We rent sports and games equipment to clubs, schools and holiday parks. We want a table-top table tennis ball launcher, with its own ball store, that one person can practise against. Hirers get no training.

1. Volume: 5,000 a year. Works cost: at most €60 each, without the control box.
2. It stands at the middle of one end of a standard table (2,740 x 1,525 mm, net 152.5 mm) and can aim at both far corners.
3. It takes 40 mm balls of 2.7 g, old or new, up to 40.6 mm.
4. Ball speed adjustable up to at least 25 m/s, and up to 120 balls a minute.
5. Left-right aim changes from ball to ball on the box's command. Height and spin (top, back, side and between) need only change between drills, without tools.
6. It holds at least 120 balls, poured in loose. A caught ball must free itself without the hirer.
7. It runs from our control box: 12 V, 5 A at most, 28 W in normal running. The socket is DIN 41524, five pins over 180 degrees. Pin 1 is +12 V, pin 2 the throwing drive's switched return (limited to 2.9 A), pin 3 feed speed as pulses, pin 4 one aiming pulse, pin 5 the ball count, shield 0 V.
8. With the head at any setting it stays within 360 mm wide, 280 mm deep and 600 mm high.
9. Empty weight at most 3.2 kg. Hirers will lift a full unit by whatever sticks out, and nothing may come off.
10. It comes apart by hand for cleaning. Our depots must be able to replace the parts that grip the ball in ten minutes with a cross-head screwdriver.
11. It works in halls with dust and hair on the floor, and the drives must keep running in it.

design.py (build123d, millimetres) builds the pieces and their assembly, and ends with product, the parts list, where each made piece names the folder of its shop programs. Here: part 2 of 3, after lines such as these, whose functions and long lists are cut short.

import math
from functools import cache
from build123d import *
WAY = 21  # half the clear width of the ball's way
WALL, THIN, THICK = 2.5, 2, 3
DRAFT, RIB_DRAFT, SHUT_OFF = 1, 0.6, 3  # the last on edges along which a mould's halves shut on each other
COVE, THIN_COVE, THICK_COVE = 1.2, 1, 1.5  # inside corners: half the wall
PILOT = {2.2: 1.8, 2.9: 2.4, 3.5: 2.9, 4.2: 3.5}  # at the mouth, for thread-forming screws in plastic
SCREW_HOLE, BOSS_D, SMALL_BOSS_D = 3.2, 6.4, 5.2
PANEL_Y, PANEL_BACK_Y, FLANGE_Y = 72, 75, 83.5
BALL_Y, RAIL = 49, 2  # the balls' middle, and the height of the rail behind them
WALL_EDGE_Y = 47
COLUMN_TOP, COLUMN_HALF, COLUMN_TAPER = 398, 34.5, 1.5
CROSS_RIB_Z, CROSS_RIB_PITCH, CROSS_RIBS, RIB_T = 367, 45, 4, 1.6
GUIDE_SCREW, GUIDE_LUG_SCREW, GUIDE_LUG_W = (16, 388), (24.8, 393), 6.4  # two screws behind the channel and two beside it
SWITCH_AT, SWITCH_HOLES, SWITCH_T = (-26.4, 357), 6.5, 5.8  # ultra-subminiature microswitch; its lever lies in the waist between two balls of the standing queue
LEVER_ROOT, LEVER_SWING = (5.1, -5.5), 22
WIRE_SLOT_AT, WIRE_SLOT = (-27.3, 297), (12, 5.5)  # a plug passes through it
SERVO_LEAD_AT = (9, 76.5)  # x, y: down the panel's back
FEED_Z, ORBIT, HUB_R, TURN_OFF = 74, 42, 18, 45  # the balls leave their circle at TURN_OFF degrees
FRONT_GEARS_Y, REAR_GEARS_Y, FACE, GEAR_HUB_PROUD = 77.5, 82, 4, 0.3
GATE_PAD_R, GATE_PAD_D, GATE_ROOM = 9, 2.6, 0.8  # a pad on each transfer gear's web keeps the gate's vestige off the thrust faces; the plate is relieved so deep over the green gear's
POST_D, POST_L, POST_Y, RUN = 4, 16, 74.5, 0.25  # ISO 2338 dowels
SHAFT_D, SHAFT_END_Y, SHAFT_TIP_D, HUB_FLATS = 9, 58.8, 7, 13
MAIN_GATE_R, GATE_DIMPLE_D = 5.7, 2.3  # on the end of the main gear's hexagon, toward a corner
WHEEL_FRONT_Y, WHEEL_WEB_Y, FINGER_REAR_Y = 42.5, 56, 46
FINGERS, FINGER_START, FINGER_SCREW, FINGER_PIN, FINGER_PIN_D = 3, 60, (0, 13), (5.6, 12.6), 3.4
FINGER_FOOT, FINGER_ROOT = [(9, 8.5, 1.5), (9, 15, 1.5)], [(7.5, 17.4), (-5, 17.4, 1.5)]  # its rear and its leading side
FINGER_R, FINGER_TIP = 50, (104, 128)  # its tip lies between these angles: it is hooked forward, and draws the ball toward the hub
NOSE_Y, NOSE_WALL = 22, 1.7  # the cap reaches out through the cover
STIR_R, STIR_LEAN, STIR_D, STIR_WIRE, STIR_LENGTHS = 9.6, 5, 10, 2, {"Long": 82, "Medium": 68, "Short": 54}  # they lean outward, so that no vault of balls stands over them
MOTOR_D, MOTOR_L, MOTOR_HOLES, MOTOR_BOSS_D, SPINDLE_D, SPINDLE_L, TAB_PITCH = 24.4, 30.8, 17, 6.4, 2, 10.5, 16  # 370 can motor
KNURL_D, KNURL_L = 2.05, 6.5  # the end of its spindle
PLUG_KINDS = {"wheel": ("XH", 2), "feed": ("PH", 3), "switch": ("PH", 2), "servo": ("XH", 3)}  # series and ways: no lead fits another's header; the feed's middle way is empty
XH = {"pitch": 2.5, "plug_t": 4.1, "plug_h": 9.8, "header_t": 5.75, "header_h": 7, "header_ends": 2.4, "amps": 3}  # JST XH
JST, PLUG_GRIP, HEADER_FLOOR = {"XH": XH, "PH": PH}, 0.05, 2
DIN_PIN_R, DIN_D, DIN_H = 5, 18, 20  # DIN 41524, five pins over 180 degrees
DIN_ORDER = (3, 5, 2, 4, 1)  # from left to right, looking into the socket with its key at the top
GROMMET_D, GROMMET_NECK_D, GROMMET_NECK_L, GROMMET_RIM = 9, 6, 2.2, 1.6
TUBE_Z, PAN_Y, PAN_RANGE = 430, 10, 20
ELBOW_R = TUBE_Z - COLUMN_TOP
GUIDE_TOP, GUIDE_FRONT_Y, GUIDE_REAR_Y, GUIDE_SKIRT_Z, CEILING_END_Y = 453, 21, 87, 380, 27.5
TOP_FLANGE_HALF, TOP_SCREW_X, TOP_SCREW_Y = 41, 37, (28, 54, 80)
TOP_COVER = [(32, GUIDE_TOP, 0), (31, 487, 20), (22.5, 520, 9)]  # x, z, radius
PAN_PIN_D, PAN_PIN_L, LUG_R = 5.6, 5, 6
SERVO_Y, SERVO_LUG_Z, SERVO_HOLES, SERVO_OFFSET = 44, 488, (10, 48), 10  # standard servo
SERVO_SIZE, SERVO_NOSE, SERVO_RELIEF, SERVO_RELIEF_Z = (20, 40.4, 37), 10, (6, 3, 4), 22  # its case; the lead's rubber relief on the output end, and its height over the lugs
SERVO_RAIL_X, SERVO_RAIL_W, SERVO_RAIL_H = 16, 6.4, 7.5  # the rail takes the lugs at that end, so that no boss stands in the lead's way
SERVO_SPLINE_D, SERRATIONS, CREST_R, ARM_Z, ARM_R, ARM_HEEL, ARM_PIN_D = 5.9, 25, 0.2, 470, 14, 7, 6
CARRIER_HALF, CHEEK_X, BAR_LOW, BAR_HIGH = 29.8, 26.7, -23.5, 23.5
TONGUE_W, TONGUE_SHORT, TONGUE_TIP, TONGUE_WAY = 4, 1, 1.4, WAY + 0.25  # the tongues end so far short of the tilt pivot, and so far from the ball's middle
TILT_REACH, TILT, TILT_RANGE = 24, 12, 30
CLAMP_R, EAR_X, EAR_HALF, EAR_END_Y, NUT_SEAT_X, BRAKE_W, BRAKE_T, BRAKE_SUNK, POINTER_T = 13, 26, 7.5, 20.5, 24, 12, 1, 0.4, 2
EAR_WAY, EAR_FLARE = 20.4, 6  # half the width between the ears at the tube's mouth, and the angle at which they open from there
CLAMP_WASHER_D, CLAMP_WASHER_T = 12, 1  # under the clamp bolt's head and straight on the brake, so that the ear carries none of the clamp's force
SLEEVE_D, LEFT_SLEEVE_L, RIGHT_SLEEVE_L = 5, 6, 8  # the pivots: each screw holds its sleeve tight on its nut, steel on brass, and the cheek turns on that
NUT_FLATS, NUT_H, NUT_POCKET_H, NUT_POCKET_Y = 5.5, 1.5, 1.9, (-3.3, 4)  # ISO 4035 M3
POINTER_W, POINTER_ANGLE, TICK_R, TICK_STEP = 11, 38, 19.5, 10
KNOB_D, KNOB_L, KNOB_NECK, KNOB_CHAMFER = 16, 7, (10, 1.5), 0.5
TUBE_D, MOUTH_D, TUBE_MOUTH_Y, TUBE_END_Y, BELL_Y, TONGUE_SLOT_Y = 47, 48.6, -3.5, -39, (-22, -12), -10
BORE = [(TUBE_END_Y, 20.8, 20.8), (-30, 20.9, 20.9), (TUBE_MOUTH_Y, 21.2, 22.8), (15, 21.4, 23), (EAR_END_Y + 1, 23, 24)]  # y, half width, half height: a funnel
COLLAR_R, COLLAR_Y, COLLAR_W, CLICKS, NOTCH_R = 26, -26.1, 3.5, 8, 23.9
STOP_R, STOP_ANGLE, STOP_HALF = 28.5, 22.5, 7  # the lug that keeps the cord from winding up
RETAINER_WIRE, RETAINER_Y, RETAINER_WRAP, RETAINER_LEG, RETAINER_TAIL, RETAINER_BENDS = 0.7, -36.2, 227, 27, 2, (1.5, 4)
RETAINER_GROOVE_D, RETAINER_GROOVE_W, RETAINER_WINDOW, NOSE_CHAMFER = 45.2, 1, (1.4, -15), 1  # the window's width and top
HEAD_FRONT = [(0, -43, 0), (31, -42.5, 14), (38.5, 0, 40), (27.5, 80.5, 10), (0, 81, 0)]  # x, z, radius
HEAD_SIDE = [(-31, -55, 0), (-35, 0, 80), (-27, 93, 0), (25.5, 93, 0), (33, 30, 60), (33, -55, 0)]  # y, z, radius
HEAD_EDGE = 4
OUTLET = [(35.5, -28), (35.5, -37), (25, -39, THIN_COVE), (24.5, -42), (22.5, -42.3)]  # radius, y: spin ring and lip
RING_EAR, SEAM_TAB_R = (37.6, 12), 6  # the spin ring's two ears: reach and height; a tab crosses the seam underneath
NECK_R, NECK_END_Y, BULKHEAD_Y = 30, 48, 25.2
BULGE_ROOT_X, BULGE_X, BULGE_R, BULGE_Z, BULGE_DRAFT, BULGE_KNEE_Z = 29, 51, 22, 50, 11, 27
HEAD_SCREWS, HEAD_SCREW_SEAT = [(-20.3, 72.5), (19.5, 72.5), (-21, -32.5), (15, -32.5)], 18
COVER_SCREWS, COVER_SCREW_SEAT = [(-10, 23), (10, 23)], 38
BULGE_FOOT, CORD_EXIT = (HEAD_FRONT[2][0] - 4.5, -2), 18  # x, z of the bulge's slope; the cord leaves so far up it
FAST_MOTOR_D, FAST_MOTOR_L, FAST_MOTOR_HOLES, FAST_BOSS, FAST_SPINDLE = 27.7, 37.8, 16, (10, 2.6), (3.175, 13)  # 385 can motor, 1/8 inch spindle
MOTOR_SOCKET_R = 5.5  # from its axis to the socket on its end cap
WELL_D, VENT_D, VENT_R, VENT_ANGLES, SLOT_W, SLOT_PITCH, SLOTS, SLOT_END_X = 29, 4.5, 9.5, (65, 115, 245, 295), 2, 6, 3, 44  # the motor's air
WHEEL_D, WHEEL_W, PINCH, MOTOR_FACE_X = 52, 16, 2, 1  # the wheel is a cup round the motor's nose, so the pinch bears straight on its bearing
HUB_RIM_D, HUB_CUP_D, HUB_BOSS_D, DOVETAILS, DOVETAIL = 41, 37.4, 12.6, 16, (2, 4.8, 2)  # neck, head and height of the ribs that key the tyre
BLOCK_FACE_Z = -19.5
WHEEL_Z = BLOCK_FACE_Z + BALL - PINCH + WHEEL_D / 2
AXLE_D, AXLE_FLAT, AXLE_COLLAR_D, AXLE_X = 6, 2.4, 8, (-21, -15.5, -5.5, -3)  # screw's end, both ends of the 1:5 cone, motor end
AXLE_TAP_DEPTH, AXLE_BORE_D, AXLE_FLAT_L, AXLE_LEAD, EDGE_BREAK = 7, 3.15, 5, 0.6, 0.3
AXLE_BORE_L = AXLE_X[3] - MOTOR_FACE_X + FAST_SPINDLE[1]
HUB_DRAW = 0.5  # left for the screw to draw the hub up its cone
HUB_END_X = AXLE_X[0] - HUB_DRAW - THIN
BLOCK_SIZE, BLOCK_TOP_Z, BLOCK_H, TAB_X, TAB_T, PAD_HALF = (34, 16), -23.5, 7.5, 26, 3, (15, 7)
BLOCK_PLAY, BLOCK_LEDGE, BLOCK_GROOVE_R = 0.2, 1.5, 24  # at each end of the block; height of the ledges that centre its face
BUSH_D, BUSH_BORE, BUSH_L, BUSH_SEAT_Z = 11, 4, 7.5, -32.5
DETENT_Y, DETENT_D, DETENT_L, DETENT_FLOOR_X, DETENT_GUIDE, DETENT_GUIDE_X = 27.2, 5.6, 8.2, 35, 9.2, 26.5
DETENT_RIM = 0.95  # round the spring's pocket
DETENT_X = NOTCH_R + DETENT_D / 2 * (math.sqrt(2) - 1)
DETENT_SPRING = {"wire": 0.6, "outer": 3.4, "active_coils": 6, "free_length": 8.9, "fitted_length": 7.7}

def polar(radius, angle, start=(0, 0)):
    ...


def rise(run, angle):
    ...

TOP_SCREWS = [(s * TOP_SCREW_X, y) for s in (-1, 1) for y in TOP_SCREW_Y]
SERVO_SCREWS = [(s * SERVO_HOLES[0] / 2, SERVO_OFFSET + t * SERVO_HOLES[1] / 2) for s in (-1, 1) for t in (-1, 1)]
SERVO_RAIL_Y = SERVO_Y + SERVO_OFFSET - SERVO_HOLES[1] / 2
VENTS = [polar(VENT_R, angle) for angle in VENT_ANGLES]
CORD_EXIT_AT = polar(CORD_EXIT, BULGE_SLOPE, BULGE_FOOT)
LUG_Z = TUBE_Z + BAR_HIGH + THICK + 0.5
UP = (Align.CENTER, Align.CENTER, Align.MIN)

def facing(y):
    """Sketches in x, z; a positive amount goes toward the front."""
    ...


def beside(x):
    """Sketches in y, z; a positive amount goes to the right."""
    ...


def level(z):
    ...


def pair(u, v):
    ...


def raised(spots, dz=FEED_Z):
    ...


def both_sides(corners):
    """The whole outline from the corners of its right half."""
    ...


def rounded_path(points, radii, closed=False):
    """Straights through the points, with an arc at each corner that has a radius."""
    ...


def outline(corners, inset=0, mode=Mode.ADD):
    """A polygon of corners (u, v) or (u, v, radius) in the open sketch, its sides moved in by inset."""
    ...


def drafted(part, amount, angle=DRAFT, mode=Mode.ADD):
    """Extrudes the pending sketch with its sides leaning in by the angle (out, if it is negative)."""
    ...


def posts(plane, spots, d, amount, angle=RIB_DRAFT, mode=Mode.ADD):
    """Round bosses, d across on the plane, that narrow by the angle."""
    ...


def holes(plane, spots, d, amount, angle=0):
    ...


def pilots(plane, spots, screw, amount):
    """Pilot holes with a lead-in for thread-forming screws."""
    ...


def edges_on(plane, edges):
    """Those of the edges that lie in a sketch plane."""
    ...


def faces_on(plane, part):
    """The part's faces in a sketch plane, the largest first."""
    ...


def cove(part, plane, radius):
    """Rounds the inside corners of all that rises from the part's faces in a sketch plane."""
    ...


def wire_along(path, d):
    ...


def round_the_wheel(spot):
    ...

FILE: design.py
@cache
def make_pickup_wheel():
    rear, inner = PANEL_Y - 0.6, WHEEL_FRONT_Y + WALL
    with BuildPart() as wheel:
        posts(facing(rear), [(0, 0)], 2 * HUB_R, rear - WHEEL_FRONT_Y)
        holes(facing(rear), [(0, 0)], 2 * (HUB_R - 2.2), rear - inner, RIB_DRAFT)
        posts(facing(inner), [(0, 0)], HUB_FLATS + 6.6, inner - rear)
        with BuildSketch(facing(inner)):  # bosses for the fingers' screws
            with PolarLocations(FINGER_SCREW[1], FINGERS, 90):
                RectangleRounded(7, 5.8, 2)
        drafted(wheel, -10, RIB_DRAFT)
        pilots(facing(WHEEL_FRONT_Y), round_the_wheel(FINGER_SCREW), 2.9, -10.5)
        posts(facing(WHEEL_FRONT_Y), [p for pin in pair(*FINGER_PIN) for p in round_the_wheel(pin)], FINGER_PIN_D, 2.3, DRAFT)  # these drive the fingers
        holes(facing(WHEEL_FRONT_Y), [(0, 0)], 15, WHEEL_FRONT_Y - WHEEL_WEB_Y, RIB_DRAFT)
        with BuildSketch(facing(FRONT_GEARS_Y)):
            RegularPolygon(HUB_FLATS / 2 + 0.06, 6, major_radius=False)
        drafted(wheel, FRONT_GEARS_Y - WHEEL_WEB_Y - WALL, RIB_DRAFT, Mode.SUBTRACT)
        holes(facing(WHEEL_WEB_Y + WALL), [polar(MAIN_GATE_R, 60 * k) for k in range(6)], GATE_DIMPLE_D, GATE_ROOM, 10)  # take the vestige of the gear's gate, however it is turned
        holes(facing(WHEEL_WEB_Y), [(0, 0)], SHAFT_TIP_D + 0.5, -WALL)
    return wheel.part


@cache
def make_finger():
    rear, front = FINGER_TIP
    blade = [FINGER_ROOT[0], (*polar(FINGER_R, rear), 2), (*polar(FINGER_R + 0.5, (rear + front) / 2), 40), (*polar(FINGER_R, front), 2), FINGER_ROOT[1]]
    corners = [*FINGER_FOOT, *blade, *both_sides(FINGER_FOOT)[2:]]
    with BuildPart() as finger:
        with BuildSketch(facing(WHEEL_FRONT_Y)):  # the rim bears just in front of the ball's middle, and keeps it on the rear rail
            outline(corners)
            outline([c[:2] for c in blade], THIN, Mode.SUBTRACT)
            Circle(HUB_R + 0.2, mode=Mode.SUBTRACT)
        drafted(finger, WHEEL_FRONT_Y - FINGER_REAR_Y)
        with BuildSketch(facing(WHEEL_FRONT_Y)):
            outline(corners)
            with Locations(FINGER_SCREW):
                Circle(SCREW_HOLE / 2, mode=Mode.SUBTRACT)
            with Locations(pair(*FINGER_PIN)):
                Circle(FINGER_PIN_D / 2 + 0.05, mode=Mode.SUBTRACT)
        extrude(amount=WALL)
    return finger.part


def stirring_seats():
    """The floor of each stirring spring's socket, looking along the spring."""
    lean = math.radians(STIR_LEAN)
    return [Plane((x, WHEEL_FRONT_Y - 2 * WALL, z), z_dir=(x / STIR_R * math.sin(lean), -math.cos(lean), z / STIR_R * math.sin(lean))) for x, z in round_the_wheel((0, -STIR_R))]


def make_feed_cap():
    back, floor, sockets = WHEEL_FRONT_Y - WALL, WHEEL_FRONT_Y - 2 * WALL, round_the_wheel((0, -STIR_R))
    depth, bore = floor - NOSE_Y, STIR_D + 0.1
    flare = rise(depth, STIR_LEAN)
    with BuildPart() as cap:
        posts(facing(back), [(0, 0)], 2 * HUB_R, back - NOSE_Y)
        fillet(cap.edges().sort_by(Axis.Y)[0], 0.8)
        with BuildSketch(facing(NOSE_Y)) as hollow:  # cored out round the sockets, down to the seats of the fingers' screws
            Circle(HUB_R - 0.2 - NOSE_WALL)
            with Locations(round_the_wheel((0, -STIR_R - flare / 2))):
                Circle((bore + flare) / 2 + NOSE_WALL, mode=Mode.SUBTRACT)
            fillet(hollow.vertices(), 1)
        drafted(cap, -depth, RIB_DRAFT, Mode.SUBTRACT)
        holes(facing(floor), sockets, bore, depth, -RIB_DRAFT)  # the sockets' walls take the springs' bending
        for seat, spot in zip(stirring_seats(), sockets):  # each spring lies on its socket's leaning outer wall, potted in epoxy that keys into its coils
            with BuildSketch(facing(floor)):
                with Locations(spot):
                    Circle(bore / 2 - 0.02)
            extrude(amount=depth + 1, dir=seat.z_dir, mode=Mode.SUBTRACT)
        holes(facing(floor), round_the_wheel(FINGER_SCREW), SCREW_HOLE, -WALL)
    return cap.part


def coil_spring(outer, wire, length):
    with BuildPart() as spring:
        Cylinder(outer / 2, length, align=UP)
        Hole(outer / 2 - wire)
    return spring.part


def make_stirring_spring(which):
    return coil_spring(STIR_D, STIR_WIRE, STIR_LENGTHS[which])


# Pan

def elbow(half, radius, angle, cove):
    """The room, or the hump, in which the queue turns forward."""
    centre = BALL_Y - ELBOW_R
    with BuildPart() as bend:
        with BuildSketch(level(COLUMN_TOP)):
            with Locations((0, BALL_Y)):
                Rectangle(2 * half, 4 * radius)
        drafted(bend, 2 * radius, angle)
        add(Solid.make_cylinder(radius, 4 * half, Plane((-2 * half, centre, COLUMN_TOP - 0.6), x_dir=(0, 0, -1), z_dir=(1, 0, 0))), mode=Mode.INTERSECT)
        fillet(bend.edges().filter_by(GeomType.ELLIPSE), cove)
    return bend.part


def guide_body(inset, corner=3.5):
    with BuildPart() as guide:
        with BuildSketch(level(GUIDE_TOP)):
            outline(both_sides([(COLUMN_HALF, GUIDE_FRONT_Y, corner), (COLUMN_HALF, GUIDE_REAR_Y, corner)]), inset)
        drafted(guide, COLUMN_TOP + inset - GUIDE_TOP, RIB_DRAFT)
    return guide.part


def guide_pocket():
    """The room round the elbow's hump, under the servo."""
    with BuildPart() as pocket:
        add(guide_body(WALL, 4.6))
        add(elbow(WAY + 3.6, ELBOW_R + WAY + WALL, RIB_DRAFT, COVE + WALL), mode=Mode.SUBTRACT)
        fillet(pocket.edges(Select.NEW).filter_by(lambda e: e.center().Y < GUIDE_FRONT_Y + 2 * WALL and e.center().Z < GUIDE_TOP - 0.1), COVE + 0.2)
        fillet(faces_on(level(COLUMN_TOP + WALL), pocket)[0].edges(), COVE)
    return pocket.part


def guide_mouth():
    """The opening toward the head: the ceiling ends short of the shelf. Its rear edges lean back, and its front edges outward on a facet that widens upward."""
    with BuildPart() as mouth:
        for z in (COLUMN_TOP, GUIDE_TOP):
            lean, half = rise(z - COLUMN_TOP, SHUT_OFF), WAY + 0.7 + rise(z - COLUMN_TOP, RIB_DRAFT)
            front_half, facet_y = WAY + 1 + lean, GUIDE_FRONT_Y + 0.6
            with BuildSketch(level(z)):
                outline(both_sides([(front_half, PAN_Y - 10 - lean), (front_half, facet_y), (half, facet_y + front_half - half), (half, CEILING_END_Y + lean)]))
        loft(ruled=True)
    return mouth.part


@cache
def make_upper_guide():
    seat_z, floor_z, skirt_y = TUBE_Z + BAR_LOW - THICK, TUBE_Z - WAY, GUIDE_REAR_Y - rise(GUIDE_TOP - COLUMN_TOP, RIB_DRAFT)
    with BuildPart() as guide:
        add(guide_body(0))
        with BuildSketch(level(GUIDE_TOP)):
            outline(both_sides([(TOP_FLANGE_HALF, GUIDE_FRONT_Y, 4), (TOP_FLANGE_HALF, GUIDE_REAR_Y, 4)]))
        extrude(amount=-WALL)
        posts(level(GUIDE_TOP - WALL), TOP_SCREWS, BOSS_D + 0.4, -7)
        add(guide_pocket(), mode=Mode.SUBTRACT)
        add(elbow(WAY + 0.6, ELBOW_R + WAY, RIB_DRAFT, COVE), mode=Mode.SUBTRACT)
        add(guide_mouth(), mode=Mode.SUBTRACT)
        with BuildSketch(level(COLUMN_TOP)):  # shelf for the carrier's lower pin
            outline(both_sides([(0, PAN_Y - 10, 7), (WAY + 0.5, GUIDE_FRONT_Y + 1), (WAY + 2, GUIDE_FRONT_Y + 1), (WAY + 2, CEILING_END_Y - 0.5)]))
        extrude(amount=THICK)
        posts(level(COLUMN_TOP + THICK), [(0, PAN_Y)], PAN_PIN_D + 5, seat_z - COLUMN_TOP - THICK)
        with BuildPart() as rib:  # leads the balls over to the carrier
            with BuildSketch(level(COLUMN_TOP)):
                Rectangle(WALL, 2 * BALL_Y)
            drafted(rib, WAY, RIB_DRAFT)
            with BuildSketch(beside(0)):
                outline([(PAN_Y + 4, COLUMN_TOP + 1), (CEILING_END_Y - 0.7, COLUMN_TOP + 1), (CEILING_END_Y - 1.9, floor_z - 3.5, 5), (GUIDE_FRONT_Y - 1, floor_z - 0.7), (GUIDE_FRONT_Y - 1.5, seat_z - 0.6), (PAN_Y + 4, seat_z - 0.6)])
            extrude(amount=WALL, both=True, mode=Mode.INTERSECT)
        holes(level(seat_z), [(0, PAN_Y)], PAN_PIN_D + 0.3, COLUMN_TOP - seat_z, RIB_DRAFT)
        holes(level(seat_z), [(0, PAN_Y)], PAN_PIN_D + 1, -0.6, 45)
        with BuildSketch(level(COLUMN_TOP)):  # the skirt is screwed to the panel's back
            with Locations((0, skirt_y - 1.25)):
                Rectangle(2 * COLUMN_HALF - 9, 2.5)
        drafted(guide, GUIDE_SKIRT_Z - COLUMN_TOP, RIB_DRAFT)
        holes(facing(GUIDE_REAR_Y), pair(*GUIDE_SCREW), SCREW_HOLE, 4)
        with BuildSketch(level(COLUMN_TOP)):  # two lugs are screwed to the channel's walls, so that a lift at the head can't open the joint
            with Locations(pair(GUIDE_LUG_SCREW[0] + 0.1, WALL_EDGE_Y - WALL / 2)):
                Rectangle(GUIDE_LUG_W, WALL)
        drafted(guide, GUIDE_LUG_SCREW[1] - 4.5 - COLUMN_TOP, RIB_DRAFT)
        holes(facing(WALL_EDGE_Y), pair(*GUIDE_LUG_SCREW), SCREW_HOLE, WALL)
        with BuildSketch(level(COLUMN_TOP)):  # way for the servo's lead and plug
            with Locations((SERVO_LEAD_AT[0], SERVO_LEAD_AT[1] + 2)):
                SlotOverall(*WIRE_SLOT)
        extrude(amount=WALL, mode=Mode.SUBTRACT)
        pilots(level(GUIDE_TOP), TOP_SCREWS, 2.9, -WALL - 7)
    return guide.part


def top_cover_body(inset):
    with BuildPart() as cover:
        with BuildSketch(level(GUIDE_TOP)):
            with Locations((0, (GUIDE_FRONT_Y + GUIDE_REAR_Y) / 2)):
                Rectangle(4 * COLUMN_HALF, GUIDE_REAR_Y - GUIDE_FRONT_Y - 2 * inset)
        drafted(cover, 80, 1.5)
        with BuildSketch(facing(GUIDE_REAR_Y + 1)):
            outline(both_sides([(TOP_COVER[0][0] + 0.3, GUIDE_TOP - 10), *TOP_COVER[1:]]), inset)
        extrude(amount=GUIDE_REAR_Y, mode=Mode.INTERSECT)
        fillet([e for f in cover.faces() if abs(f.normal_at().Y) > 0.9 for e in f.edges() if e.center().Z > GUIDE_TOP + 1], 4 - inset)
    return cover.part


@cache
def make_top_cover():
    roof = TOP_COVER[-1][1] - WALL
    with BuildPart() as cover:
        add(top_cover_body(0))
        with BuildSketch(level(GUIDE_TOP)):
            outline(both_sides([(TOP_FLANGE_HALF, GUIDE_FRONT_Y, 4), (TOP_FLANGE_HALF, GUIDE_REAR_Y, 4)]))
            with Locations(TOP_SCREWS):
                Circle(SCREW_HOLE / 2, mode=Mode.SUBTRACT)
        extrude(amount=WALL)
        with BuildSketch(level(LUG_Z)):  # lug for the carrier's upper pin
            outline([(0, PAN_Y - 12, LUG_R), (13, GUIDE_FRONT_Y + 1), (-13, GUIDE_FRONT_Y + 1)])
        extrude(amount=THICK)
        add(top_cover_body(WALL), mode=Mode.SUBTRACT)
        with BuildSketch(level(GUIDE_TOP)):  # window for the carrier's lever
            with Locations((0, GUIDE_FRONT_Y)):
                Rectangle(32, 10)
        drafted(cover, LUG_Z - GUIDE_TOP, 3, Mode.SUBTRACT)
        holes(level(LUG_Z), [(0, PAN_Y)], PAN_PIN_D + 0.3, THICK)
        holes(level(LUG_Z), [(0, PAN_Y)], PAN_PIN_D + 1, 0.5, 45)
        for spots, z in ((pair(SERVO_HOLES[0] / 2, SERVO_RAIL_Y + SERVO_HOLES[1]), SERVO_LUG_Z), (pair(SERVO_RAIL_X, SERVO_RAIL_Y), SERVO_LUG_Z + WALL)):  # for the servo's rear lugs and its rail
            posts(level(z), spots, 5.8, roof - z + 0.5, -RIB_DRAFT)
            pilots(level(z), spots, 2.9, SERVO_LUG_Z + 26 - z)
    return cover.part


def make_servo_rail():
    lug_screws = pair(SERVO_HOLES[0] / 2, 0)
    with BuildPart() as rail:
        with BuildSketch():
            SlotCenterToCenter(2 * SERVO_RAIL_X, SERVO_RAIL_W)
            with Locations(pair(SERVO_RAIL_X, 0)):
                Circle(SCREW_HOLE / 2, mode=Mode.SUBTRACT)
        extrude(amount=WALL)
        with BuildSketch(level(WALL)):  # a rib ties the two bosses
            Rectangle(SERVO_HOLES[0], RIB_T)
        drafted(rail, SERVO_RAIL_H - WALL - 1)
        posts(level(WALL), lug_screws, 5.8, SERVO_RAIL_H - WALL)
        pilots(level(0), lug_screws, 2.9, SERVO_RAIL_H)
    return rail.part


def serrations(play):
    """The standard servo spline, in the open sketch."""
    outline([(*polar(SERVO_SPLINE_D / 2 + play - 0.25 * (k % 2), 180 * k / SERRATIONS), CREST_R * (1 - k % 2)) for k in range(2 * SERRATIONS)])


def make_servo_arm():
    lever_z = TUBE_Z + BAR_HIGH + 0.3
    with BuildPart() as arm:
        with BuildSketch(level(ARM_Z)):
            outline(both_sides([(5, -ARM_R - 5, 4), (7.5, ARM_HEEL, 6)]))
        extrude(amount=THICK)
        posts(level(ARM_Z + THICK), [(0, 0)], 10, 3.5)
        cove(arm, level(ARM_Z + THICK), COVE)
        with BuildSketch(level(ARM_Z + THICK)):
            serrations(0.02)
        extrude(amount=4, mode=Mode.SUBTRACT)
        holes(level(ARM_Z), [(0, 0)], SCREW_HOLE, THICK)
        posts(level(ARM_Z), [(0, -ARM_R)], ARM_PIN_D + 0.3, lever_z + 0.5 - ARM_Z)
        cove(arm, level(ARM_Z), COVE)
        posts(level(lever_z + 0.5), [(0, -ARM_R)], ARM_PIN_D - 0.05, -0.5, 35)
        holes(level(ARM_Z + THICK), [(0, -ARM_R)], 2.6, lever_z - ARM_Z - 1.5, RIB_DRAFT)
    return arm.part


def tongue_blade():
    """The upright slice in which the carrier's two tongues lie."""
    with BuildPart() as blade:
        for reach in (TILT_REACH, -LUG_R):
            with BuildSketch(facing(0)):
                Rectangle(TONGUE_W, 4 * WAY)
            drafted(blade, reach, RIB_DRAFT)
    return blade.part


@cache
def make_head_carrier():  # about the point where the pan axis meets the ball's way
    low, high, pivot, nose = BAR_LOW - THICK, BAR_HIGH + THICK, (-TILT_REACH, 0), 6.5
    slot_y = SERVO_Y - PAN_Y - ARM_R
    with BuildPart() as carrier:
        with BuildSketch(facing(0)):
            outline(both_sides([(CARRIER_HALF + 1, low), (CARRIER_HALF + 1, high)]))
            outline(both_sides([(CHEEK_X, BAR_LOW, 1), (CHEEK_X, BAR_HIGH, 1)]), mode=Mode.SUBTRACT)
        drafted(carrier, TILT_REACH + nose + 1, RIB_DRAFT)
        with BuildSketch(beside(0)):  # the cheeks taper, so that the head can tilt
            outline([(1, low - 1), (-12, low - 1), (-TILT_REACH - 8.3, 0, nose), (-12, high + 1), (1, high + 1)])
        extrude(amount=CARRIER_HALF, both=True, mode=Mode.INTERSECT)
        with BuildPart() as tails:
            with BuildSketch(facing(0)):
                with Locations((0, low + THICK / 2), (0, high - THICK / 2)):
                    Rectangle(2 * CARRIER_HALF + 2, THICK)
            drafted(tails, -slot_y - 10, RIB_DRAFT)
            with BuildPart(mode=Mode.INTERSECT):
                with BuildSketch(level(0)):  # the upper bar runs on as a fork for the servo's pin
                    outline(both_sides([(CHEEK_X - 1, 0), (7.5, 6.5, 4), (6.5, slot_y + 9, 1), (ARM_PIN_D / 2 + 0.2, slot_y + 9, 1), (ARM_PIN_D / 2 + 0.1, slot_y - 4, 3)]))
                extrude(amount=high + 1)
                with BuildSketch(level(0)):
                    outline(both_sides([(CHEEK_X - 1, 0), (7.5, 6.5, 4)]))
                extrude(amount=low - 1)
        with BuildPart():  # a floor and a roof tongue run on into slots of the tube, and carry the balls across the joint at every tilt
            tip_y, tip_z, root_y = TONGUE_SHORT - TILT_REACH, TONGUE_WAY, -13.5
            with BuildSketch(beside(0)):
                outline([(LUG_R, low + 1), (LUG_R, -WAY - 1), (0, -WAY), (tip_y, -tip_z), (tip_y, -tip_z - TONGUE_TIP), (root_y, low + 1.3)])
                outline([(0, high - 1), (0, BAR_HIGH), (tip_y, tip_z), (tip_y, tip_z + TONGUE_TIP), (root_y, high - 1.3)])
            extrude(amount=TONGUE_W, both=True)
            add(tongue_blade(), mode=Mode.INTERSECT)
        with BuildSketch(facing(pivot[0] - SLEEVE_D / 2 - 0.8)):  # lead-in over the brakes
            Rectangle(2 * CHEEK_X, 2 * WAY)
        drafted(carrier, nose, -18, Mode.SUBTRACT)
        for z, way in ((low, -1), (high, 1)):
            posts(level(z - way), [(0, 0)], PAN_PIN_D, way * (PAN_PIN_L + 0.4), 0)
            posts(level(z + way * (PAN_PIN_L - 0.6)), [(0, 0)], PAN_PIN_D, way * 0.6, 35)
        holes(beside(-CARRIER_HALF), [pivot], SLEEVE_D + 0.2, 2 * CARRIER_HALF)
        with BuildSketch(beside(CARRIER_HALF)):  # the slot's ends stop the tilt
            SlotArc(Edge.make_three_point_arc(*[polar(CLAMP_R, a * (TILT_RANGE - 0.3), pivot) for a in (-1, 0, 1)]), 3.3)
        extrude(amount=-4, mode=Mode.SUBTRACT)
        with BuildSketch(beside(CARRIER_HALF)):  # ticks of the angle scale
            with Locations(pivot), PolarLocations(TICK_R + 1.5, 2 * TILT_RANGE // TICK_STEP + 1, POINTER_ANGLE - TILT_RANGE, 2 * TILT_RANGE, endpoint=True):
                Rectangle(3, 1)
        extrude(amount=-0.4, mode=Mode.SUBTRACT)
    return carrier.part


# Tilt: each piece about the pivot

def ear_corners():
    front = -BRAKE_W / 2 - 1.6
    return [(front, -EAR_HALF, 1), (EAR_END_Y, -EAR_HALF + 0.2, 4), (EAR_END_Y, EAR_HALF - 0.2, 4), (front, EAR_HALF, 1)]


def brake_outline(play):
    """A brake pad, from the pivot to the clamp, in the open sketch."""
    with Locations((CLAMP_R / 2, 0)):
        SlotCenterToCenter(CLAMP_R, BRAKE_W + 2 * play)


def nut_seat(y):
    """The floor of the drafted groove in an ear."""
    return NUT_SEAT_X + rise(y, RIB_DRAFT)

def tube_room():
    """The bore, the slots for the carrier's tongues, and in each ear a groove for the clamp bolt's head that ends in a snug pocket for the pivot's nut."""
    (floor_y, mouth_y), rear = NUT_POCKET_Y, BORE[-1][0]
    with BuildPart() as room:
        for y, half_width, half_height in BORE:
            with BuildSketch(facing(y)):
                Ellipse(half_width, half_height)
        loft(ruled=True)
        with BuildSketch(facing(TUBE_MOUTH_Y)):  # the ears are flat inside and flare: at a tilt their edges cross the ball's way, and leave it its full width
            Rectangle(2 * EAR_WAY, 2 * EAR_HALF + 1)
        drafted(room, TUBE_MOUTH_Y - rear, -EAR_FLARE)
        with BuildSketch(facing(TONGUE_SLOT_Y)):
            Rectangle(TONGUE_W + 0.8, MOUTH_D + 2)
        drafted(room, TONGUE_SLOT_Y - rear, -DRAFT)
        with BuildPart() as pockets:
            with BuildSketch(facing(floor_y)):
                with Locations(pair(NUT_SEAT_X - NUT_POCKET_H / 2, 0)):
                    Rectangle(NUT_POCKET_H + rise(2 * floor_y, RIB_DRAFT), NUT_FLATS - 0.1)
            drafted(pockets, floor_y - rear, -RIB_DRAFT)
            with BuildSketch(beside(0)):  # the nut's two leading flats seat in a V
                outline([(floor_y + 0.1, 0), *(polar(2 * rear, s * 60, (floor_y + 0.1, 0)) for s in (-1, 1))])
            extrude(amount=EAR_X, both=True, mode=Mode.INTERSECT)
        with BuildSketch(facing(-SCREW_HOLE / 2 - 0.2)):  # way for the screw's tip
            Rectangle(2 * NUT_SEAT_X - NUT_POCKET_H, SCREW_HOLE + 0.2)
        drafted(room, -SCREW_HOLE - mouth_y, -RIB_DRAFT)
        with BuildSketch(facing(mouth_y)):
            Rectangle(2 * nut_seat(mouth_y), NUT_FLATS - 0.1 + rise(2 * (mouth_y - floor_y), RIB_DRAFT))
        drafted(room, mouth_y - rear, -RIB_DRAFT)
    return room.part


@cache
def make_discharge_tube():
    collar_front, (window_w, window_top) = COLLAR_Y - COLLAR_W, RETAINER_WINDOW
    r, mouth_r, nose_r = TUBE_D / 2, MOUTH_D / 2, TUBE_D / 2 - rise(collar_front - TUBE_END_Y, RIB_DRAFT)
    with BuildPart() as tube:
        with BuildSketch():  # nose, barrel and bell
            outline([(0, TUBE_END_Y), (nose_r - NOSE_CHAMFER, TUBE_END_Y), (nose_r, TUBE_END_Y + NOSE_CHAMFER), (r, collar_front), (r, BELL_Y[0]),
                     (mouth_r, BELL_Y[1]), (mouth_r, TUBE_MOUTH_Y), (0, TUBE_MOUTH_Y)])
        revolve(axis=Axis.Y)
        for side in (-1, 1):  # the ears run back past the pivot, each with a recess for its brake
            with BuildSketch(beside(side * (WAY - 2))):
                outline(ear_corners())
            drafted(tube, side * (EAR_X + BRAKE_SUNK - WAY + 2))
            with BuildSketch(beside(side * EAR_X)):
                brake_outline(0.1)
            extrude(amount=side * BRAKE_SUNK, mode=Mode.SUBTRACT)
            holes(beside(side * EAR_X), [(0, 0)], SLEEVE_D + 0.05, -side * WALL)  # the sleeve passes through to its nut
        with BuildSketch(facing(COLLAR_Y)):  # the head turns on this collar and clicks into its notches
            Circle(COLLAR_R)
            outline([(0, 0), polar(STOP_R, STOP_ANGLE - STOP_HALF), polar(STOP_R, STOP_ANGLE + STOP_HALF)])
            with PolarLocations(NOTCH_R + 2 * math.sqrt(2), CLICKS):
                Rectangle(4, 4, rotation=45, mode=Mode.SUBTRACT)
        drafted(tube, COLLAR_W, RIB_DRAFT)
        add(tube_room(), mode=Mode.SUBTRACT)
        holes(beside(-EAR_X), [(CLAMP_R, 0)], SCREW_HOLE, EAR_X)
        holes(beside(EAR_X), [(CLAMP_R, 0)], CLAMP_WASHER_D + 0.1, -CLAMP_WASHER_T)  # the clamp's washer lies flush under the brake
        with BuildSketch(beside(EAR_X - CLAMP_WASHER_T)):  # the bolt's head reaches it through this window, which keeps it from turning
            with Locations((CLAMP_R, 0)):
                RectangleRounded(CLAMP_WASHER_D - 1.6, NUT_FLATS + 0.05, 1)
        extrude(amount=-THIN, mode=Mode.SUBTRACT)
        with BuildSketch(facing(RETAINER_Y)):  # the discharge spring clips into this groove
            Circle(COLLAR_R)
            Circle(RETAINER_GROOVE_D / 2, mode=Mode.SUBTRACT)
        extrude(amount=RETAINER_GROOVE_W / 2, both=True, mode=Mode.SUBTRACT)
        with BuildSketch(beside(RETAINER_GROOVE_D / 2 - 0.2)):  # a branch of it keys the spring's tail
            half, end = RETAINER_GROOVE_W / 2, RETAINER_Y + RETAINER_BENDS[0] + RETAINER_TAIL + 0.3
            outline([(RETAINER_Y, -half), (end, -half), (end, half), (RETAINER_Y + 2, half), (RETAINER_Y, half + 2)])
        extrude(amount=THIN, mode=Mode.SUBTRACT)
        with BuildSketch(beside(0)):  # its leg crosses the bore in this window
            with Locations((RETAINER_Y, window_top)):
                Rectangle(window_w, WAY, align=(Align.CENTER, Align.MAX))
        extrude(amount=COLLAR_R, both=True, mode=Mode.SUBTRACT)
    return tube.part


def retainer_path():
    """A tail along the tube, an arc that clips round its nose, and a leg across the bottom of the bore. The tail and the arc's first third are also glued into their groove."""
    seat, (tail_r, leg_r) = (RETAINER_GROOVE_D + RETAINER_WIRE) / 2, RETAINER_BENDS
    start = math.degrees(tail_r / seat)
    with BuildLine() as path:
        arc = CenterArc((0, 0), seat, start, RETAINER_WRAP - start)
        corner = arc @ 0 - (arc % 0) * tail_r
        add(rounded_path([corner - (0, 0, tail_r + RETAINER_TAIL), corner, corner + (arc % 0) * 2 * tail_r], [0, tail_r, 0]).order_edges()[:2])
        bend = JernArc(arc @ 1, arc % 1, leg_r, 270 - RETAINER_WRAP)
        PolarLine(bend @ 1, RETAINER_LEG, direction=bend % 1)
    return path.wire()


def make_discharge_spring():
    return wire_along(retainer_path(), RETAINER_WIRE)


def make_tube_brake():  # self-adhesive
    with BuildPart() as brake:
        with BuildSketch():
            brake_outline(0)
            Circle(SLEEVE_D / 2 + 0.1, mode=Mode.SUBTRACT)
            with Locations((CLAMP_R, 0)):
                Circle(SCREW_HOLE / 2, mode=Mode.SUBTRACT)
        extrude(amount=BRAKE_T)
    return brake.part


def make_pointer():
    with BuildPart() as pointer:
        with BuildSketch():
            with Locations((CLAMP_R / 2, 0)):
                SlotCenterToCenter(CLAMP_R, POINTER_W)
            outline([(4, 2), (CLAMP_R - 3, 2), (*polar(TICK_R + 1, POINTER_ANGLE), 0.6)])
            Circle(SLEEVE_D / 2 + 0.05, mode=Mode.SUBTRACT)
            with Locations((CLAMP_R, 0)):
                Circle(SCREW_HOLE / 2, mode=Mode.SUBTRACT)
        extrude(amount=POINTER_T)
    return pointer.part


def make_angle_knob():
    neck_d, neck_l = KNOB_NECK
    with BuildPart() as knob:
        Cylinder(neck_d / 2, neck_l, align=UP)
        with Locations((0, 0, neck_l)):
            Cylinder(KNOB_D / 2, KNOB_L - neck_l, align=UP)  # knurled
        chamfer(knob.edges().filter_by(GeomType.CIRCLE).filter_by(lambda e: e.radius > neck_d / 2 + 1), KNOB_CHAMFER)
        Hole(3 / 2)  # M3
    return knob.part


# Head: the shells are built as the right half, and the left one is mirrored

def head_body(inset):
    """The right half of the head's outside or, inset, of its room."""
    with BuildPart() as body:
        with BuildSketch(beside(0)):
            outline(HEAD_SIDE, inset)
        drafted(body, BULGE_X)
        with BuildSketch(facing(0)):
            outline(both_sides(HEAD_FRONT), inset)
        extrude(amount=NECK_END_Y, both=True, mode=Mode.INTERSECT)
        fillet([e for f in body.faces() if abs(f.normal_at().Y) > 0.9 for e in f.edges() if e.center().X > 0.01 and abs((e % 0.5).X) < 2
                and not ((e @ 0).X * (e @ 1).X < 0.01 and -30 < e.center().Z < 60)], HEAD_EDGE - inset)
    return body.part


def turned_half(profile):
    """The right half of a body of (radius, y) points round the ball's way."""
    with BuildPart() as half:
        with BuildSketch():
            outline([(0, profile[0][1]), *profile, (0, profile[-1][1])])
        revolve(axis=Axis.Y)
        split(bisect_by=Plane.YZ)
    return half.part


def bulge_body(inset):
    """The bulge over the motor."""
    root_x = BULGE_ROOT_X - 6
    with BuildPart() as bulge:
        with BuildSketch(beside(root_x)):
            with Locations((0, BULGE_Z / 2 - 10)):
                SlotCenterToCenter(BULGE_Z + 20, 2 * (BULGE_R - inset + rise(BULGE_ROOT_X - root_x, BULGE_DRAFT)), rotation=90)
        drafted(bulge, BULGE_X + 2 - root_x, BULGE_DRAFT)
        with BuildSketch(facing(0)):
            outline([(0, 100), (0, BULGE_FOOT[1]), BULGE_FOOT, (BULGE_X, BULGE_KNEE_Z, 5), (BULGE_X, 100)], inset)
        extrude(amount=2 * BULGE_R, both=True, mode=Mode.INTERSECT)
        outer = [e for f in bulge.faces() if f.normal_at().X > 0.7 for e in f.edges()]
        fillet([e for e in outer if abs(e.center().Y) > 1 or e.center().Z > BULGE_Z], 3 - inset)
    return bulge.part


def shell_skin():
    (ring_r, root_y), (_, face_y), *_ = OUTLET
    with BuildPart() as ear:
        with BuildSketch(beside(ring_r - THICK)):
            with Locations(((root_y + face_y) / 2 + 0.1, 0)):
                Rectangle(root_y - face_y - 0.2, RING_EAR[1])
        drafted(ear, RING_EAR[0] - ring_r + THICK)
    with BuildPart() as skin:
        add(head_body(0))
        add(turned_half([(NECK_R + 0.5, 28), (NECK_R, NECK_END_Y - 0.5, 2), (WAY, NECK_END_Y)]))
        fillet(skin.edges(Select.NEW).filter_by(lambda e: e.center().X > 1), COVE)
        add(turned_half(OUTLET))
        fillet(skin.edges(Select.NEW).filter_by(lambda e: e.center().X > 1), THIN_COVE)
        add(ear.part)
    return skin.part


def seam_tab(way, play):
    """The half-round tab under the head or, with play, its notch."""
    with BuildPart() as tab:
        with BuildSketch(beside(0)):
            with Locations((0, HEAD_FRONT[0][1] + WALL / 2)):
                Rectangle(3 * SEAM_TAB_R, WALL + 4 * play)
        drafted(tab, way * (SEAM_TAB_R + 1), RIB_DRAFT)
        posts(level(0), [(0, 0)], 2 * (SEAM_TAB_R + play), 2 * HEAD_FRONT[0][1], 0, Mode.INTERSECT)
    return tab.part


def shell_room():
    ring_r, lip_r, bearing_r, bell_r = OUTLET[0][0] - WALL, OUTLET[-1][0], TUBE_D / 2 + 0.2, MOUTH_D / 2 + 0.2
    wall_y = HEAD_SIDE[-1][0]
    with BuildPart() as room:
        add([head_body(WALL), turned_half([(ring_r, -26), (ring_r, OUTLET[1][1] + WALL - 0.4, COVE), (lip_r, OUTLET[2][1] + WALL - 0.4), (lip_r, -45)])])
        add(turned_half([(bearing_r, 28), (bearing_r, wall_y - 0.6), (NECK_R - 2.2, wall_y - 0.3, COVE), (NECK_R - 2.4, NECK_END_Y - WALL - 0.3, COVE), (bell_r, NECK_END_Y - WALL), (bell_r, 52)]))
    return room.part


def shell_fittings(left):
    """Bosses, ribs and pockets inside a shell."""
    tab_z = BLOCK_TOP_Z - BLOCK_H / 2 - 1
    with BuildPart() as fittings:
        with BuildSketch(beside(0)):  # bulkhead: the tube's front bearing
            with Locations((BULKHEAD_Y, -8)):
                Rectangle(1.7, 74)
        drafted(fittings, 40, -RIB_DRAFT)
        holes(facing(BULKHEAD_Y + 3), [(0, 0)], TUBE_D + 0.4, 6)
        posts(beside(0), HEAD_SCREWS, 8.8, 40, -RIB_DRAFT)
        with BuildSketch(beside(BLOCK_SIZE[0] / 2 + BLOCK_PLAY)):  # pocket for the block's tab; its mouth centres the block
            with Locations((0, tab_z)):
                Rectangle(TAB_T + 4, BLOCK_H + 5.6)
                Rectangle(TAB_T + 0.4, BLOCK_H + 2.1, mode=Mode.SUBTRACT)
        drafted(fittings, 20, -RIB_DRAFT)
        with BuildSketch(beside(0)):  # seat for the block's bushing
            with Locations((0, BUSH_SEAT_Z)):
                Rectangle(BUSH_D + 1, 12, align=(Align.CENTER, Align.MAX))
            with Locations((0, BUSH_SEAT_Z - THIN)):
                Rectangle(BUSH_D - 3, 10, align=(Align.CENTER, Align.MAX), mode=Mode.SUBTRACT)
        drafted(fittings, 40, -RIB_DRAFT)
        if left:
            with BuildSketch(beside(DETENT_GUIDE_X)):  # guide for the detent pin
                with Locations((DETENT_Y + 0.3, 0)):
                    Rectangle(DETENT_GUIDE, DETENT_GUIDE)
            drafted(fittings, 14, -RIB_DRAFT)
        else:
            posts(beside(HEAD_SCREW_SEAT - WALL), HEAD_SCREWS, 12, 25, -RIB_DRAFT)
            posts(beside(COVER_SCREW_SEAT - 11), COVER_SCREWS, SMALL_BOSS_D, 12, -RIB_DRAFT)
        add(head_body(WALL / 2), mode=Mode.INTERSECT)
    return fittings.part


def bulkhead_root(edges):
    """Those of the edges along which the bulkhead meets a shell's wall."""
    return [e for e in edges if abs(e.center().Y - BULKHEAD_Y) < THIN and abs((e @ 0 - e @ 1).Y) < 0.5 and e.center().X > 1 and e.center().Z < NECK_R]


@cache
def make_right_shell():
    with BuildPart() as shell:
        add(shell_skin())
        add(shell_room(), mode=Mode.SUBTRACT)
        add(shell_fittings(left=False))
        fillet(bulkhead_root(shell.edges(Select.NEW)), THIN_COVE)
        posts(beside(0), HEAD_SCREWS, 6.8, -1.5, 5)  # spigots into the left shell
        holes(beside(HEAD_SCREW_SEAT), HEAD_SCREWS, 8.5, 25, -RIB_DRAFT)
        holes(beside(HEAD_SCREW_SEAT), HEAD_SCREWS, 4.3, -HEAD_SCREW_SEAT - 2, -RIB_DRAFT)
        add(seam_tab(1, 0.2), mode=Mode.SUBTRACT)
        with BuildPart():  # the motor's well reaches into the wheel
            posts(beside(MOTOR_FACE_X - WALL), [(0, WHEEL_Z)], WELL_D + 4.2, 40, -DRAFT)
            split(bisect_by=Plane((HEAD_FRONT[2][0] - WALL / 2, 0, 0), z_dir=(-1, 0, (HEAD_FRONT[3][0] - HEAD_FRONT[2][0]) / HEAD_FRONT[3][1])))
        fillet(shell.edges(Select.NEW), THIN_COVE)
        holes(beside(MOTOR_FACE_X), [(0, WHEEL_Z)], WELL_D, 40, -DRAFT)
        cove(shell, beside(MOTOR_FACE_X), THIN_COVE)
        holes(beside(MOTOR_FACE_X), raised(VENTS, WHEEL_Z), VENT_D, -WALL)  # in line with the holes through which the motor's fan draws its air
        holes(beside(MOTOR_FACE_X), [(0, WHEEL_Z)], FAST_BOSS[0] + 0.1, -WALL)  # centres the motor; the wheel shaft passes through it
        holes(beside(MOTOR_FACE_X), pair(FAST_MOTOR_HOLES / 2, WHEEL_Z), 2.7, -WALL)
        holes(beside(COVER_SCREW_SEAT), COVER_SCREWS, PILOT[2.2] + 0.05, -11, RIB_DRAFT)
    return shell.part


@cache
def make_left_shell():
    with BuildPart() as shell:
        add(shell_skin())
        add(bulge_body(0))
        fillet(shell.edges(Select.NEW), COVE)
        add([shell_room(), bulge_body(2.2)], mode=Mode.SUBTRACT)
        add([shell_fittings(left=True), seam_tab(-1, 0)])
        fillet(bulkhead_root(shell.edges(Select.NEW)), THIN_COVE)
        holes(beside(0), HEAD_SCREWS, 7, 1.8, 5)
        for spots, depth in ((HEAD_SCREWS[:2], 26.5), (HEAD_SCREWS[2:], 30)):
            holes(beside(0), spots, PILOT[4.2], depth, RIB_DRAFT)
        with BuildSketch(beside(DETENT_GUIDE_X)):  # the bulkhead makes way for the detent pin
            with Locations((BULKHEAD_Y - 1, 0)):
                Rectangle(6, DETENT_D + 0.4)
        drafted(shell, -COLLAR_R, -DRAFT, Mode.SUBTRACT)
        holes(beside(DETENT_FLOOR_X), [(DETENT_Y, 0)], DETENT_D + 0.2, -DETENT_FLOOR_X, -RIB_DRAFT)
        mirror(about=Plane.YZ, mode=Mode.REPLACE)
    return shell.part


def air_slots():
    """Notches in the rear of the motor cover."""
    with BuildPart() as slots:
        with BuildSketch(beside(BULGE_ROOT_X)):
            with Locations([(BULGE_R - 1, BULGE_Z - 1 - k * SLOT_PITCH) for k in range(SLOTS)]):
                Rectangle(12, SLOT_W + 0.5)
        drafted(slots, SLOT_END_X - BULGE_ROOT_X)
    return slots.part


@cache
def make_motor_cover():
    with BuildPart() as wells:
        posts(beside(BULGE_ROOT_X), COVER_SCREWS, 7.6, 30, -RIB_DRAFT)
        add(bulge_body(1), mode=Mode.INTERSECT)
    with BuildPart() as cover:
        add(bulge_body(0))
        add(bulge_body(2.2), mode=Mode.SUBTRACT)
        add(wells.part)
        add(head_body(0), mode=Mode.SUBTRACT)
        holes(beside(COVER_SCREW_SEAT), COVER_SCREWS, 4.8, 20, -RIB_DRAFT)
        holes(beside(BULGE_ROOT_X), COVER_SCREWS, 2.4, 20)
        add(air_slots(), mode=Mode.SUBTRACT)
        with BuildSketch(beside(BULGE_ROOT_X)):  # notch for the cord's grommet; the shell shuts it
            with Locations((0, CORD_EXIT_AT[1] - 6.4)):
                SlotOverall(20, GROMMET_NECK_D - 0.3, rotation=90)
        drafted(cover, BULGE_X - BULGE_ROOT_X, -RIB_DRAFT, Mode.SUBTRACT)
    return cover.part


def make_wheel_shaft():  # along z, from the screw's end
    _, cone_start, cone_end, length = (x - AXLE_X[0] for x in AXLE_X)
    r, collar_r = AXLE_D / 2, AXLE_COLLAR_D / 2
    with BuildPart() as shaft:
        with BuildSketch(Plane.XZ):
            outline([(0, 0), (r - EDGE_BREAK, 0), (r, AXLE_LEAD), (r, cone_start), (collar_r, cone_end), (collar_r, length - EDGE_BREAK), (collar_r - EDGE_BREAK, length), (0, length)])
        revolve(axis=Axis.Z)
        with Locations((0, AXLE_FLAT, 0)):  # the flat drives the hub
            Box(AXLE_D, AXLE_D, AXLE_FLAT_L, align=(Align.CENTER, Align.MIN, Align.MIN), mode=Mode.SUBTRACT)
        Hole(2.5 / 2)
        holes(level(length), [(0, 0)], AXLE_BORE_D, -AXLE_BORE_L)  # pressed on until the spindle meets the step
        holes(level(length), [(0, 0)], AXLE_BORE_D + 2 * EDGE_BREAK, -EDGE_BREAK, 45)
        holes(level(0), [(0, 0)], 3, AXLE_TAP_DEPTH)  # M3, right hand: the drag of each ball tightens the screw
    return shaft.part


@cache
def hub_drum():
    """The hub's outside. The rubber flows under its dovetail ribs, and a ring in the middle keeps it from walking."""
    (neck, head, height), r = DOVETAIL, HUB_RIM_D / 2
    with BuildPart() as drum:
        for way in (-1, 1):
            with BuildSketch(beside(0)):
                Circle(r)
                with PolarLocations(r, DOVETAILS):
                    outline([(-0.5, -neck / 2), (0.2, -neck / 2), (height, -head / 2, 0.4), (height, head / 2, 0.4), (0.2, neck / 2), (-0.5, neck / 2)])
            drafted(drum, way * WHEEL_W / 2, RIB_DRAFT)
            posts(beside(0), [(0, 0)], HUB_RIM_D + 2 * height + 0.6, way * THIN / 2, 3)
    return drum.part


@cache
def make_wheel_hub():  # about the wheel's axis
    end_x, small_x, web_x, _ = AXLE_X
    taper = math.degrees(math.atan2(AXLE_COLLAR_D - AXLE_D, 2 * (web_x - small_x)))
    with BuildPart() as hub:
        add(hub_drum())
        holes(beside(WHEEL_W / 2), [(0, 0)], HUB_CUP_D, web_x - WHEEL_W / 2, RIB_DRAFT)
        fillet(edges_on(beside(web_x), hub.edges()), COVE)
        posts(beside(web_x - 1), [(0, 0)], HUB_BOSS_D, HUB_END_X - web_x + 1, 4)
        fillet(hub.edges(Select.NEW), COVE)
        holes(beside(web_x), [(0, 0)], AXLE_COLLAR_D, small_x + 1 - web_x, taper)  # the cone centres it without play
        with BuildSketch(beside(end_x - HUB_DRAW)):
            Circle(AXLE_D / 2 + 0.04)
            with Locations((0, AXLE_FLAT + 0.04)):
                Rectangle(AXLE_D, AXLE_D, align=(Align.CENTER, Align.MIN), mode=Mode.SUBTRACT)
        drafted(hub, AXLE_FLAT_L, -RIB_DRAFT, Mode.SUBTRACT)
        holes(beside(small_x + 1), [(0, 0)], AXLE_D + 0.2, end_x + AXLE_FLAT_L - HUB_DRAW - small_x - 1, 0)
        holes(beside(HUB_END_X), [(0, 0)], SCREW_HOLE, THIN)
    return hub.part


def make_tyre():  # bonded and keyed to the hub
    with BuildPart() as tyre:
        posts(beside(-WHEEL_W / 2), [(0, 0)], WHEEL_D, WHEEL_W, 0)
        fillet(tyre.edges().filter_by(GeomType.CIRCLE), 1)
        add(hub_drum(), mode=Mode.SUBTRACT)
    return tyre.part


def make_friction_block():
    with BuildPart() as block:
        with BuildSketch(level(BLOCK_TOP_Z)):
            RectangleRounded(*BLOCK_SIZE, 3)
            Rectangle(2 * TAB_X, TAB_T)
        drafted(block, -BLOCK_H)
        with BuildSketch(level(BLOCK_TOP_Z - THIN)):
            RectangleRounded(BLOCK_SIZE[0] - 2 * THIN, BLOCK_SIZE[1] - 2 * THIN, 1.2)
        drafted(block, -BLOCK_H, -DRAFT, Mode.SUBTRACT)
        fillet(edges_on(level(BLOCK_TOP_Z - THIN), block.edges()), THIN_COVE)
        with BuildSketch(level(BLOCK_TOP_Z)):  # the face is glued between these ledges
            with Locations(pair((BLOCK_SIZE[0] / 2 + PAD_HALF[0]) / 2, 0)):
                Rectangle(BLOCK_SIZE[0] / 2 - PAD_HALF[0] - 0.2, BLOCK_SIZE[1] / 2)
        drafted(block, BLOCK_LEDGE, 4)
        posts(level(BLOCK_TOP_Z - THIN), [(0, 0)], BUSH_BORE + 0.4, -4.5)  # spigot for the bushing
    return block.part


def make_block_face():
    with BuildPart() as face:
        with BuildSketch(level(BLOCK_TOP_Z)):
            RectangleRounded(2 * PAD_HALF[0], 2 * PAD_HALF[1], 1.5)
        drafted(face, 9, 4)
        with BuildSketch(facing(0)):  # hollowed, and so much wider than the ball that it always meets the floor
            with Locations((0, BLOCK_FACE_Z + BLOCK_GROOVE_R)):
                Circle(BLOCK_GROOVE_R)
        extrude(amount=WAY, both=True, mode=Mode.SUBTRACT)
    return face.part


def make_block_bushing():
    with BuildPart() as bush:
        posts(level(0), [(0, 0)], BUSH_D, -BUSH_L)
        Hole(BUSH_BORE / 2)
    return bush.part


def make_detent_pin():  # along z, from its nose
    r, seat = DETENT_D / 2, DETENT_FLOOR_X - DETENT_X - DETENT_SPRING["fitted_length"]
    with BuildPart() as pin:
        with BuildSketch(Plane.XZ):
            with BuildLine():
                nose = CenterArc((0, r), r, -90, 90)
                Polyline(nose @ 1, (r, DETENT_L), (r - DETENT_RIM, DETENT_L), (r - 1, seat), (0, seat), nose @ 0)
            make_face()
        revolve(axis=Axis.Z)
    return pin.part


def make_detent_spring():
    return coil_spring(DETENT_SPRING["outer"], DETENT_SPRING["wire"], DETENT_SPRING["fitted_length"])


# Bought parts

def pan_head(head_d, head_h, shank):
    """A cross-recessed pan head on z = 0, over a shank of (radius, z) points."""
    r = head_d / 2
    with BuildPart() as screw:
        with BuildSketch(Plane.XZ):
            outline([(0, head_h), (0.62 * r, head_h), (r, 0.5 * head_h), (r, 0), *shank, (0, shank[-1][1])])
        revolve(axis=Axis.Z)
        with BuildSketch(level(head_h)):
            Rectangle(r, r / 4)
            Rectangle(r / 4, r)
        extrude(amount=-head_h / 2, mode=Mode.SUBTRACT)
    return screw.part


@cache
def tapping_screw(d, length):
    return pan_head(1.9 * d, 0.83 * d, [(d / 2, 0), (d / 2, 0.8 * d - length), (d / 10, -length)])


@cache
def m3_screw(length):  # ISO 7045
    return pan_head(5.6, 2.4, [(1.5, 0), (1.5, 0.36 - length), (1.15, -length)])


def m2_5_screw(length):  # ISO 7045
    return pan_head(5, 2.1, [(1.25, 0), (1.25, 0.3 - length), (0.95, -length)])


def hex_bolt(d, length, flats, head_h):  # ISO 4017
    with BuildPart() as bolt:
        with BuildSketch():
            RegularPolygon(flats / 2, 6, major_radius=False)
        extrude(amount=head_h)
        posts(level(0), [(0, 0)], d, -length, 0)
    return bolt.part


def m3_nut():  # ISO 4035
    with BuildPart() as nut:
        with BuildSketch():
            RegularPolygon(NUT_FLATS / 2, 6, major_radius=False)
            Circle(1.5, mode=Mode.SUBTRACT)
        extrude(amount=NUT_H)
    return nut.part


def washer(bore, outside, thickness):  # ISO 7089, or DIN 137 pressed flat
    return coil_spring(outside, (outside - bore) / 2, thickness)


def wing_nut():  # DIN 315 M5
    with BuildPart() as nut:
        Cone(5, 4, 6.5, align=UP)
        with BuildSketch(Plane.XZ):
            outline(both_sides([(4.5, 2.3), (12.5, 9, 2), (11.5, 13, 2), (7.5, 13, 2), (3.5, 6.5)]))
        extrude(amount=1, both=True)
        Hole(2.5)
    return nut.part


def gear_post():  # ISO 2338
    with BuildPart() as post:
        Cylinder(POST_D / 2, POST_L, align=UP)
        chamfer(post.edges().filter_by(GeomType.CIRCLE), 0.2)
    return post.part


def can_motor():
    """A 370 motor's can, its face on z = 0 and its two tabs at the far end."""
    with BuildPart() as motor:
        posts(level(0), [(0, 0)], MOTOR_D, -MOTOR_L, 0)
        fillet(motor.edges().filter_by(GeomType.CIRCLE), 0.8)
        posts(level(0), [(0, 0)], MOTOR_BOSS_D, 1.7, 0)
        holes(level(2), [(0, 0)], SPINDLE_D + 0.04, -MOTOR_L)
        holes(level(0), pair(MOTOR_HOLES / 2, 0), 3, -4)
        with BuildSketch(level(-MOTOR_L)):
            with Locations(pair(TAB_PITCH / 2, 0)):
                Rectangle(0.5, 2.4)
        extrude(amount=-3)
    return motor.part


def motor_spindle():
    with BuildPart() as spindle:
        posts(level(SPINDLE_L), [(0, 0)], SPINDLE_D, 2.1 - MOTOR_L - SPINDLE_L, 0)
        posts(level(SPINDLE_L), [(0, 0)], KNURL_D, -KNURL_L, 0)
    return spindle.part


def motor_socket():
    """Where the socket lies on the 385 motor's end cap; its plug comes from the side away from the cord."""
    return Location(Plane((0, MOTOR_SOCKET_R, -FAST_MOTOR_L - XH["header_t"] / 2), x_dir=(0, 0, 1), z_dir=(0, 1, 0)))


def fast_motor():
    """A 385 motor's can, its face on z = 0. Its fan draws air in through the face and blows it out of two windows at the brushes."""
    with BuildPart() as motor:
        posts(level(0), [(0, 0)], FAST_MOTOR_D, -FAST_MOTOR_L, 0)
        fillet(motor.edges().filter_by(GeomType.CIRCLE), 0.8)
        posts(level(0), [(0, 0)], *FAST_BOSS, 0)
        posts(level(-FAST_MOTOR_L), [(0, 0)], FAST_BOSS[0], -FAST_BOSS[1], 0)
        Hole(FAST_SPINDLE[0] / 2 + 0.02)
        holes(level(0), pair(FAST_MOTOR_HOLES / 2, 0), 2.5, -4)
        holes(level(0), VENTS, VENT_D - 0.5, -4)
        with Locations([(x, y, 4 - FAST_MOTOR_L) for x, y in pair(FAST_MOTOR_D / 2, 0)]):
            Box(6, 10, 4, mode=Mode.SUBTRACT)
        add(motor_socket() * jst_header(*PLUG_KINDS["wheel"]))
    return motor.part


def fast_spindle():
    """Its far end is flush with the rear boss, where the press backs it up."""
    with BuildPart() as spindle:
        posts(level(FAST_SPINDLE[1]), [(0, 0)], FAST_SPINDLE[0], -FAST_SPINDLE[1] - FAST_MOTOR_L - FAST_BOSS[1], 0)
        chamfer(spindle.edges().filter_by(GeomType.CIRCLE), 0.1)
    return spindle.part


def servo_case():
    """A standard servo, output down, with the seats of its lugs on z = 0."""
    with BuildPart() as servo:
        with BuildSketch(level(-SERVO_NOSE)):
            with Locations((0, SERVO_OFFSET)):
                RectangleRounded(*SERVO_SIZE[:2], 1.5)
        extrude(amount=SERVO_SIZE[2])
        with Locations((0, SERVO_OFFSET - SERVO_SIZE[1] / 2, SERVO_RELIEF_Z)):
            Box(*SERVO_RELIEF, align=(Align.CENTER, Align.MAX, Align.CENTER))
        with BuildSketch():
            with Locations((0, SERVO_OFFSET)):
                RectangleRounded(18.6, 54, 1.5)
            with Locations(SERVO_SCREWS):
                Circle(2, mode=Mode.SUBTRACT)
        extrude(amount=-WALL)
        posts(level(-SERVO_NOSE), [(0, 0)], 13, -1.2, 0)
        holes(level(-12), [(0, 0)], SERVO_SPLINE_D + 0.06, 8)
    return servo.part


def servo_output():
    with BuildPart() as shaft:
        posts(level(-11.2), [(0, 0)], SERVO_SPLINE_D, 7.1, 0)
        with BuildSketch(level(-15)):
            serrations(0)
        extrude(amount=3.8)
        holes(level(-15), [(0, 0)], 3, 6)
    return shaft.part


def ball_switch():
    """A sealed microswitch, about the middle of its two holes."""
    with BuildPart() as switch:
        with BuildSketch():
            with Locations((1.6, 0)):
                Rectangle(6.4, 12.8)
            with Locations((0, -SWITCH_HOLES / 2), (0, SWITCH_HOLES / 2)):
                Circle(1.15, mode=Mode.SUBTRACT)
        extrude(amount=SWITCH_T)
    return switch.part


def switch_lever():
    """Its humped lever. Each ball presses it 4 mm, and the switch's own spring brings it back."""
    x, y = LEVER_ROOT
    with BuildPart() as lever:
        with BuildSketch(level(1)):
            outline([(x - 0.2, y), (x + 0.2, y), (11.2, 5.5, 1.3), (9.4, 7.4), (9.1, 7.1), (10.7, 5.4, 0.9)])
            with Locations(LEVER_ROOT):
                Circle(0.3)
        extrude(amount=3.6)
    return lever.part


def din_pins():
    """Each contact's place by its number, looking into the socket."""
    return {number: polar(DIN_PIN_R, 180 + 45 * k) for k, number in enumerate(DIN_ORDER)}


def din_socket():  # DIN 41524, five pins over 180 degrees
    with BuildPart() as socket:
        Cylinder(DIN_D / 2, DIN_H, align=UP)
        with BuildSketch(level(DIN_H)):
            Circle(7.1)
            Circle(6.1, mode=Mode.SUBTRACT)
            with Locations((0, 5.5)):
                Rectangle(2.4, 2.4)
        extrude(amount=-9, mode=Mode.SUBTRACT)
        holes(level(DIN_H), [(0.7 * x, 0.7 * y) for x, y in din_pins().values()], 1.5, -9)
    return socket.part


def jst_plug(series, ways, less=0):  # keyed, where it sits in its header
    size = JST[series]
    with BuildPart() as plug:
        with BuildSketch(level(HEADER_FLOOR)):
            Rectangle(size["plug_t"] - less, size["pitch"] * ways + 0.7 - less)
            with Locations((-size["plug_t"] / 2, 0)):
                Rectangle(1.2, 1.2)
        extrude(amount=size["plug_h"] - HEADER_FLOOR)
    return plug.part


def jst_header(series, ways):
    size = JST[series]
    with BuildPart() as header:
        Box(size["header_t"], size["pitch"] * ways + size["header_ends"], size["header_h"], align=UP)
        add(jst_plug(series, ways, PLUG_GRIP), mode=Mode.SUBTRACT)
    return header.part
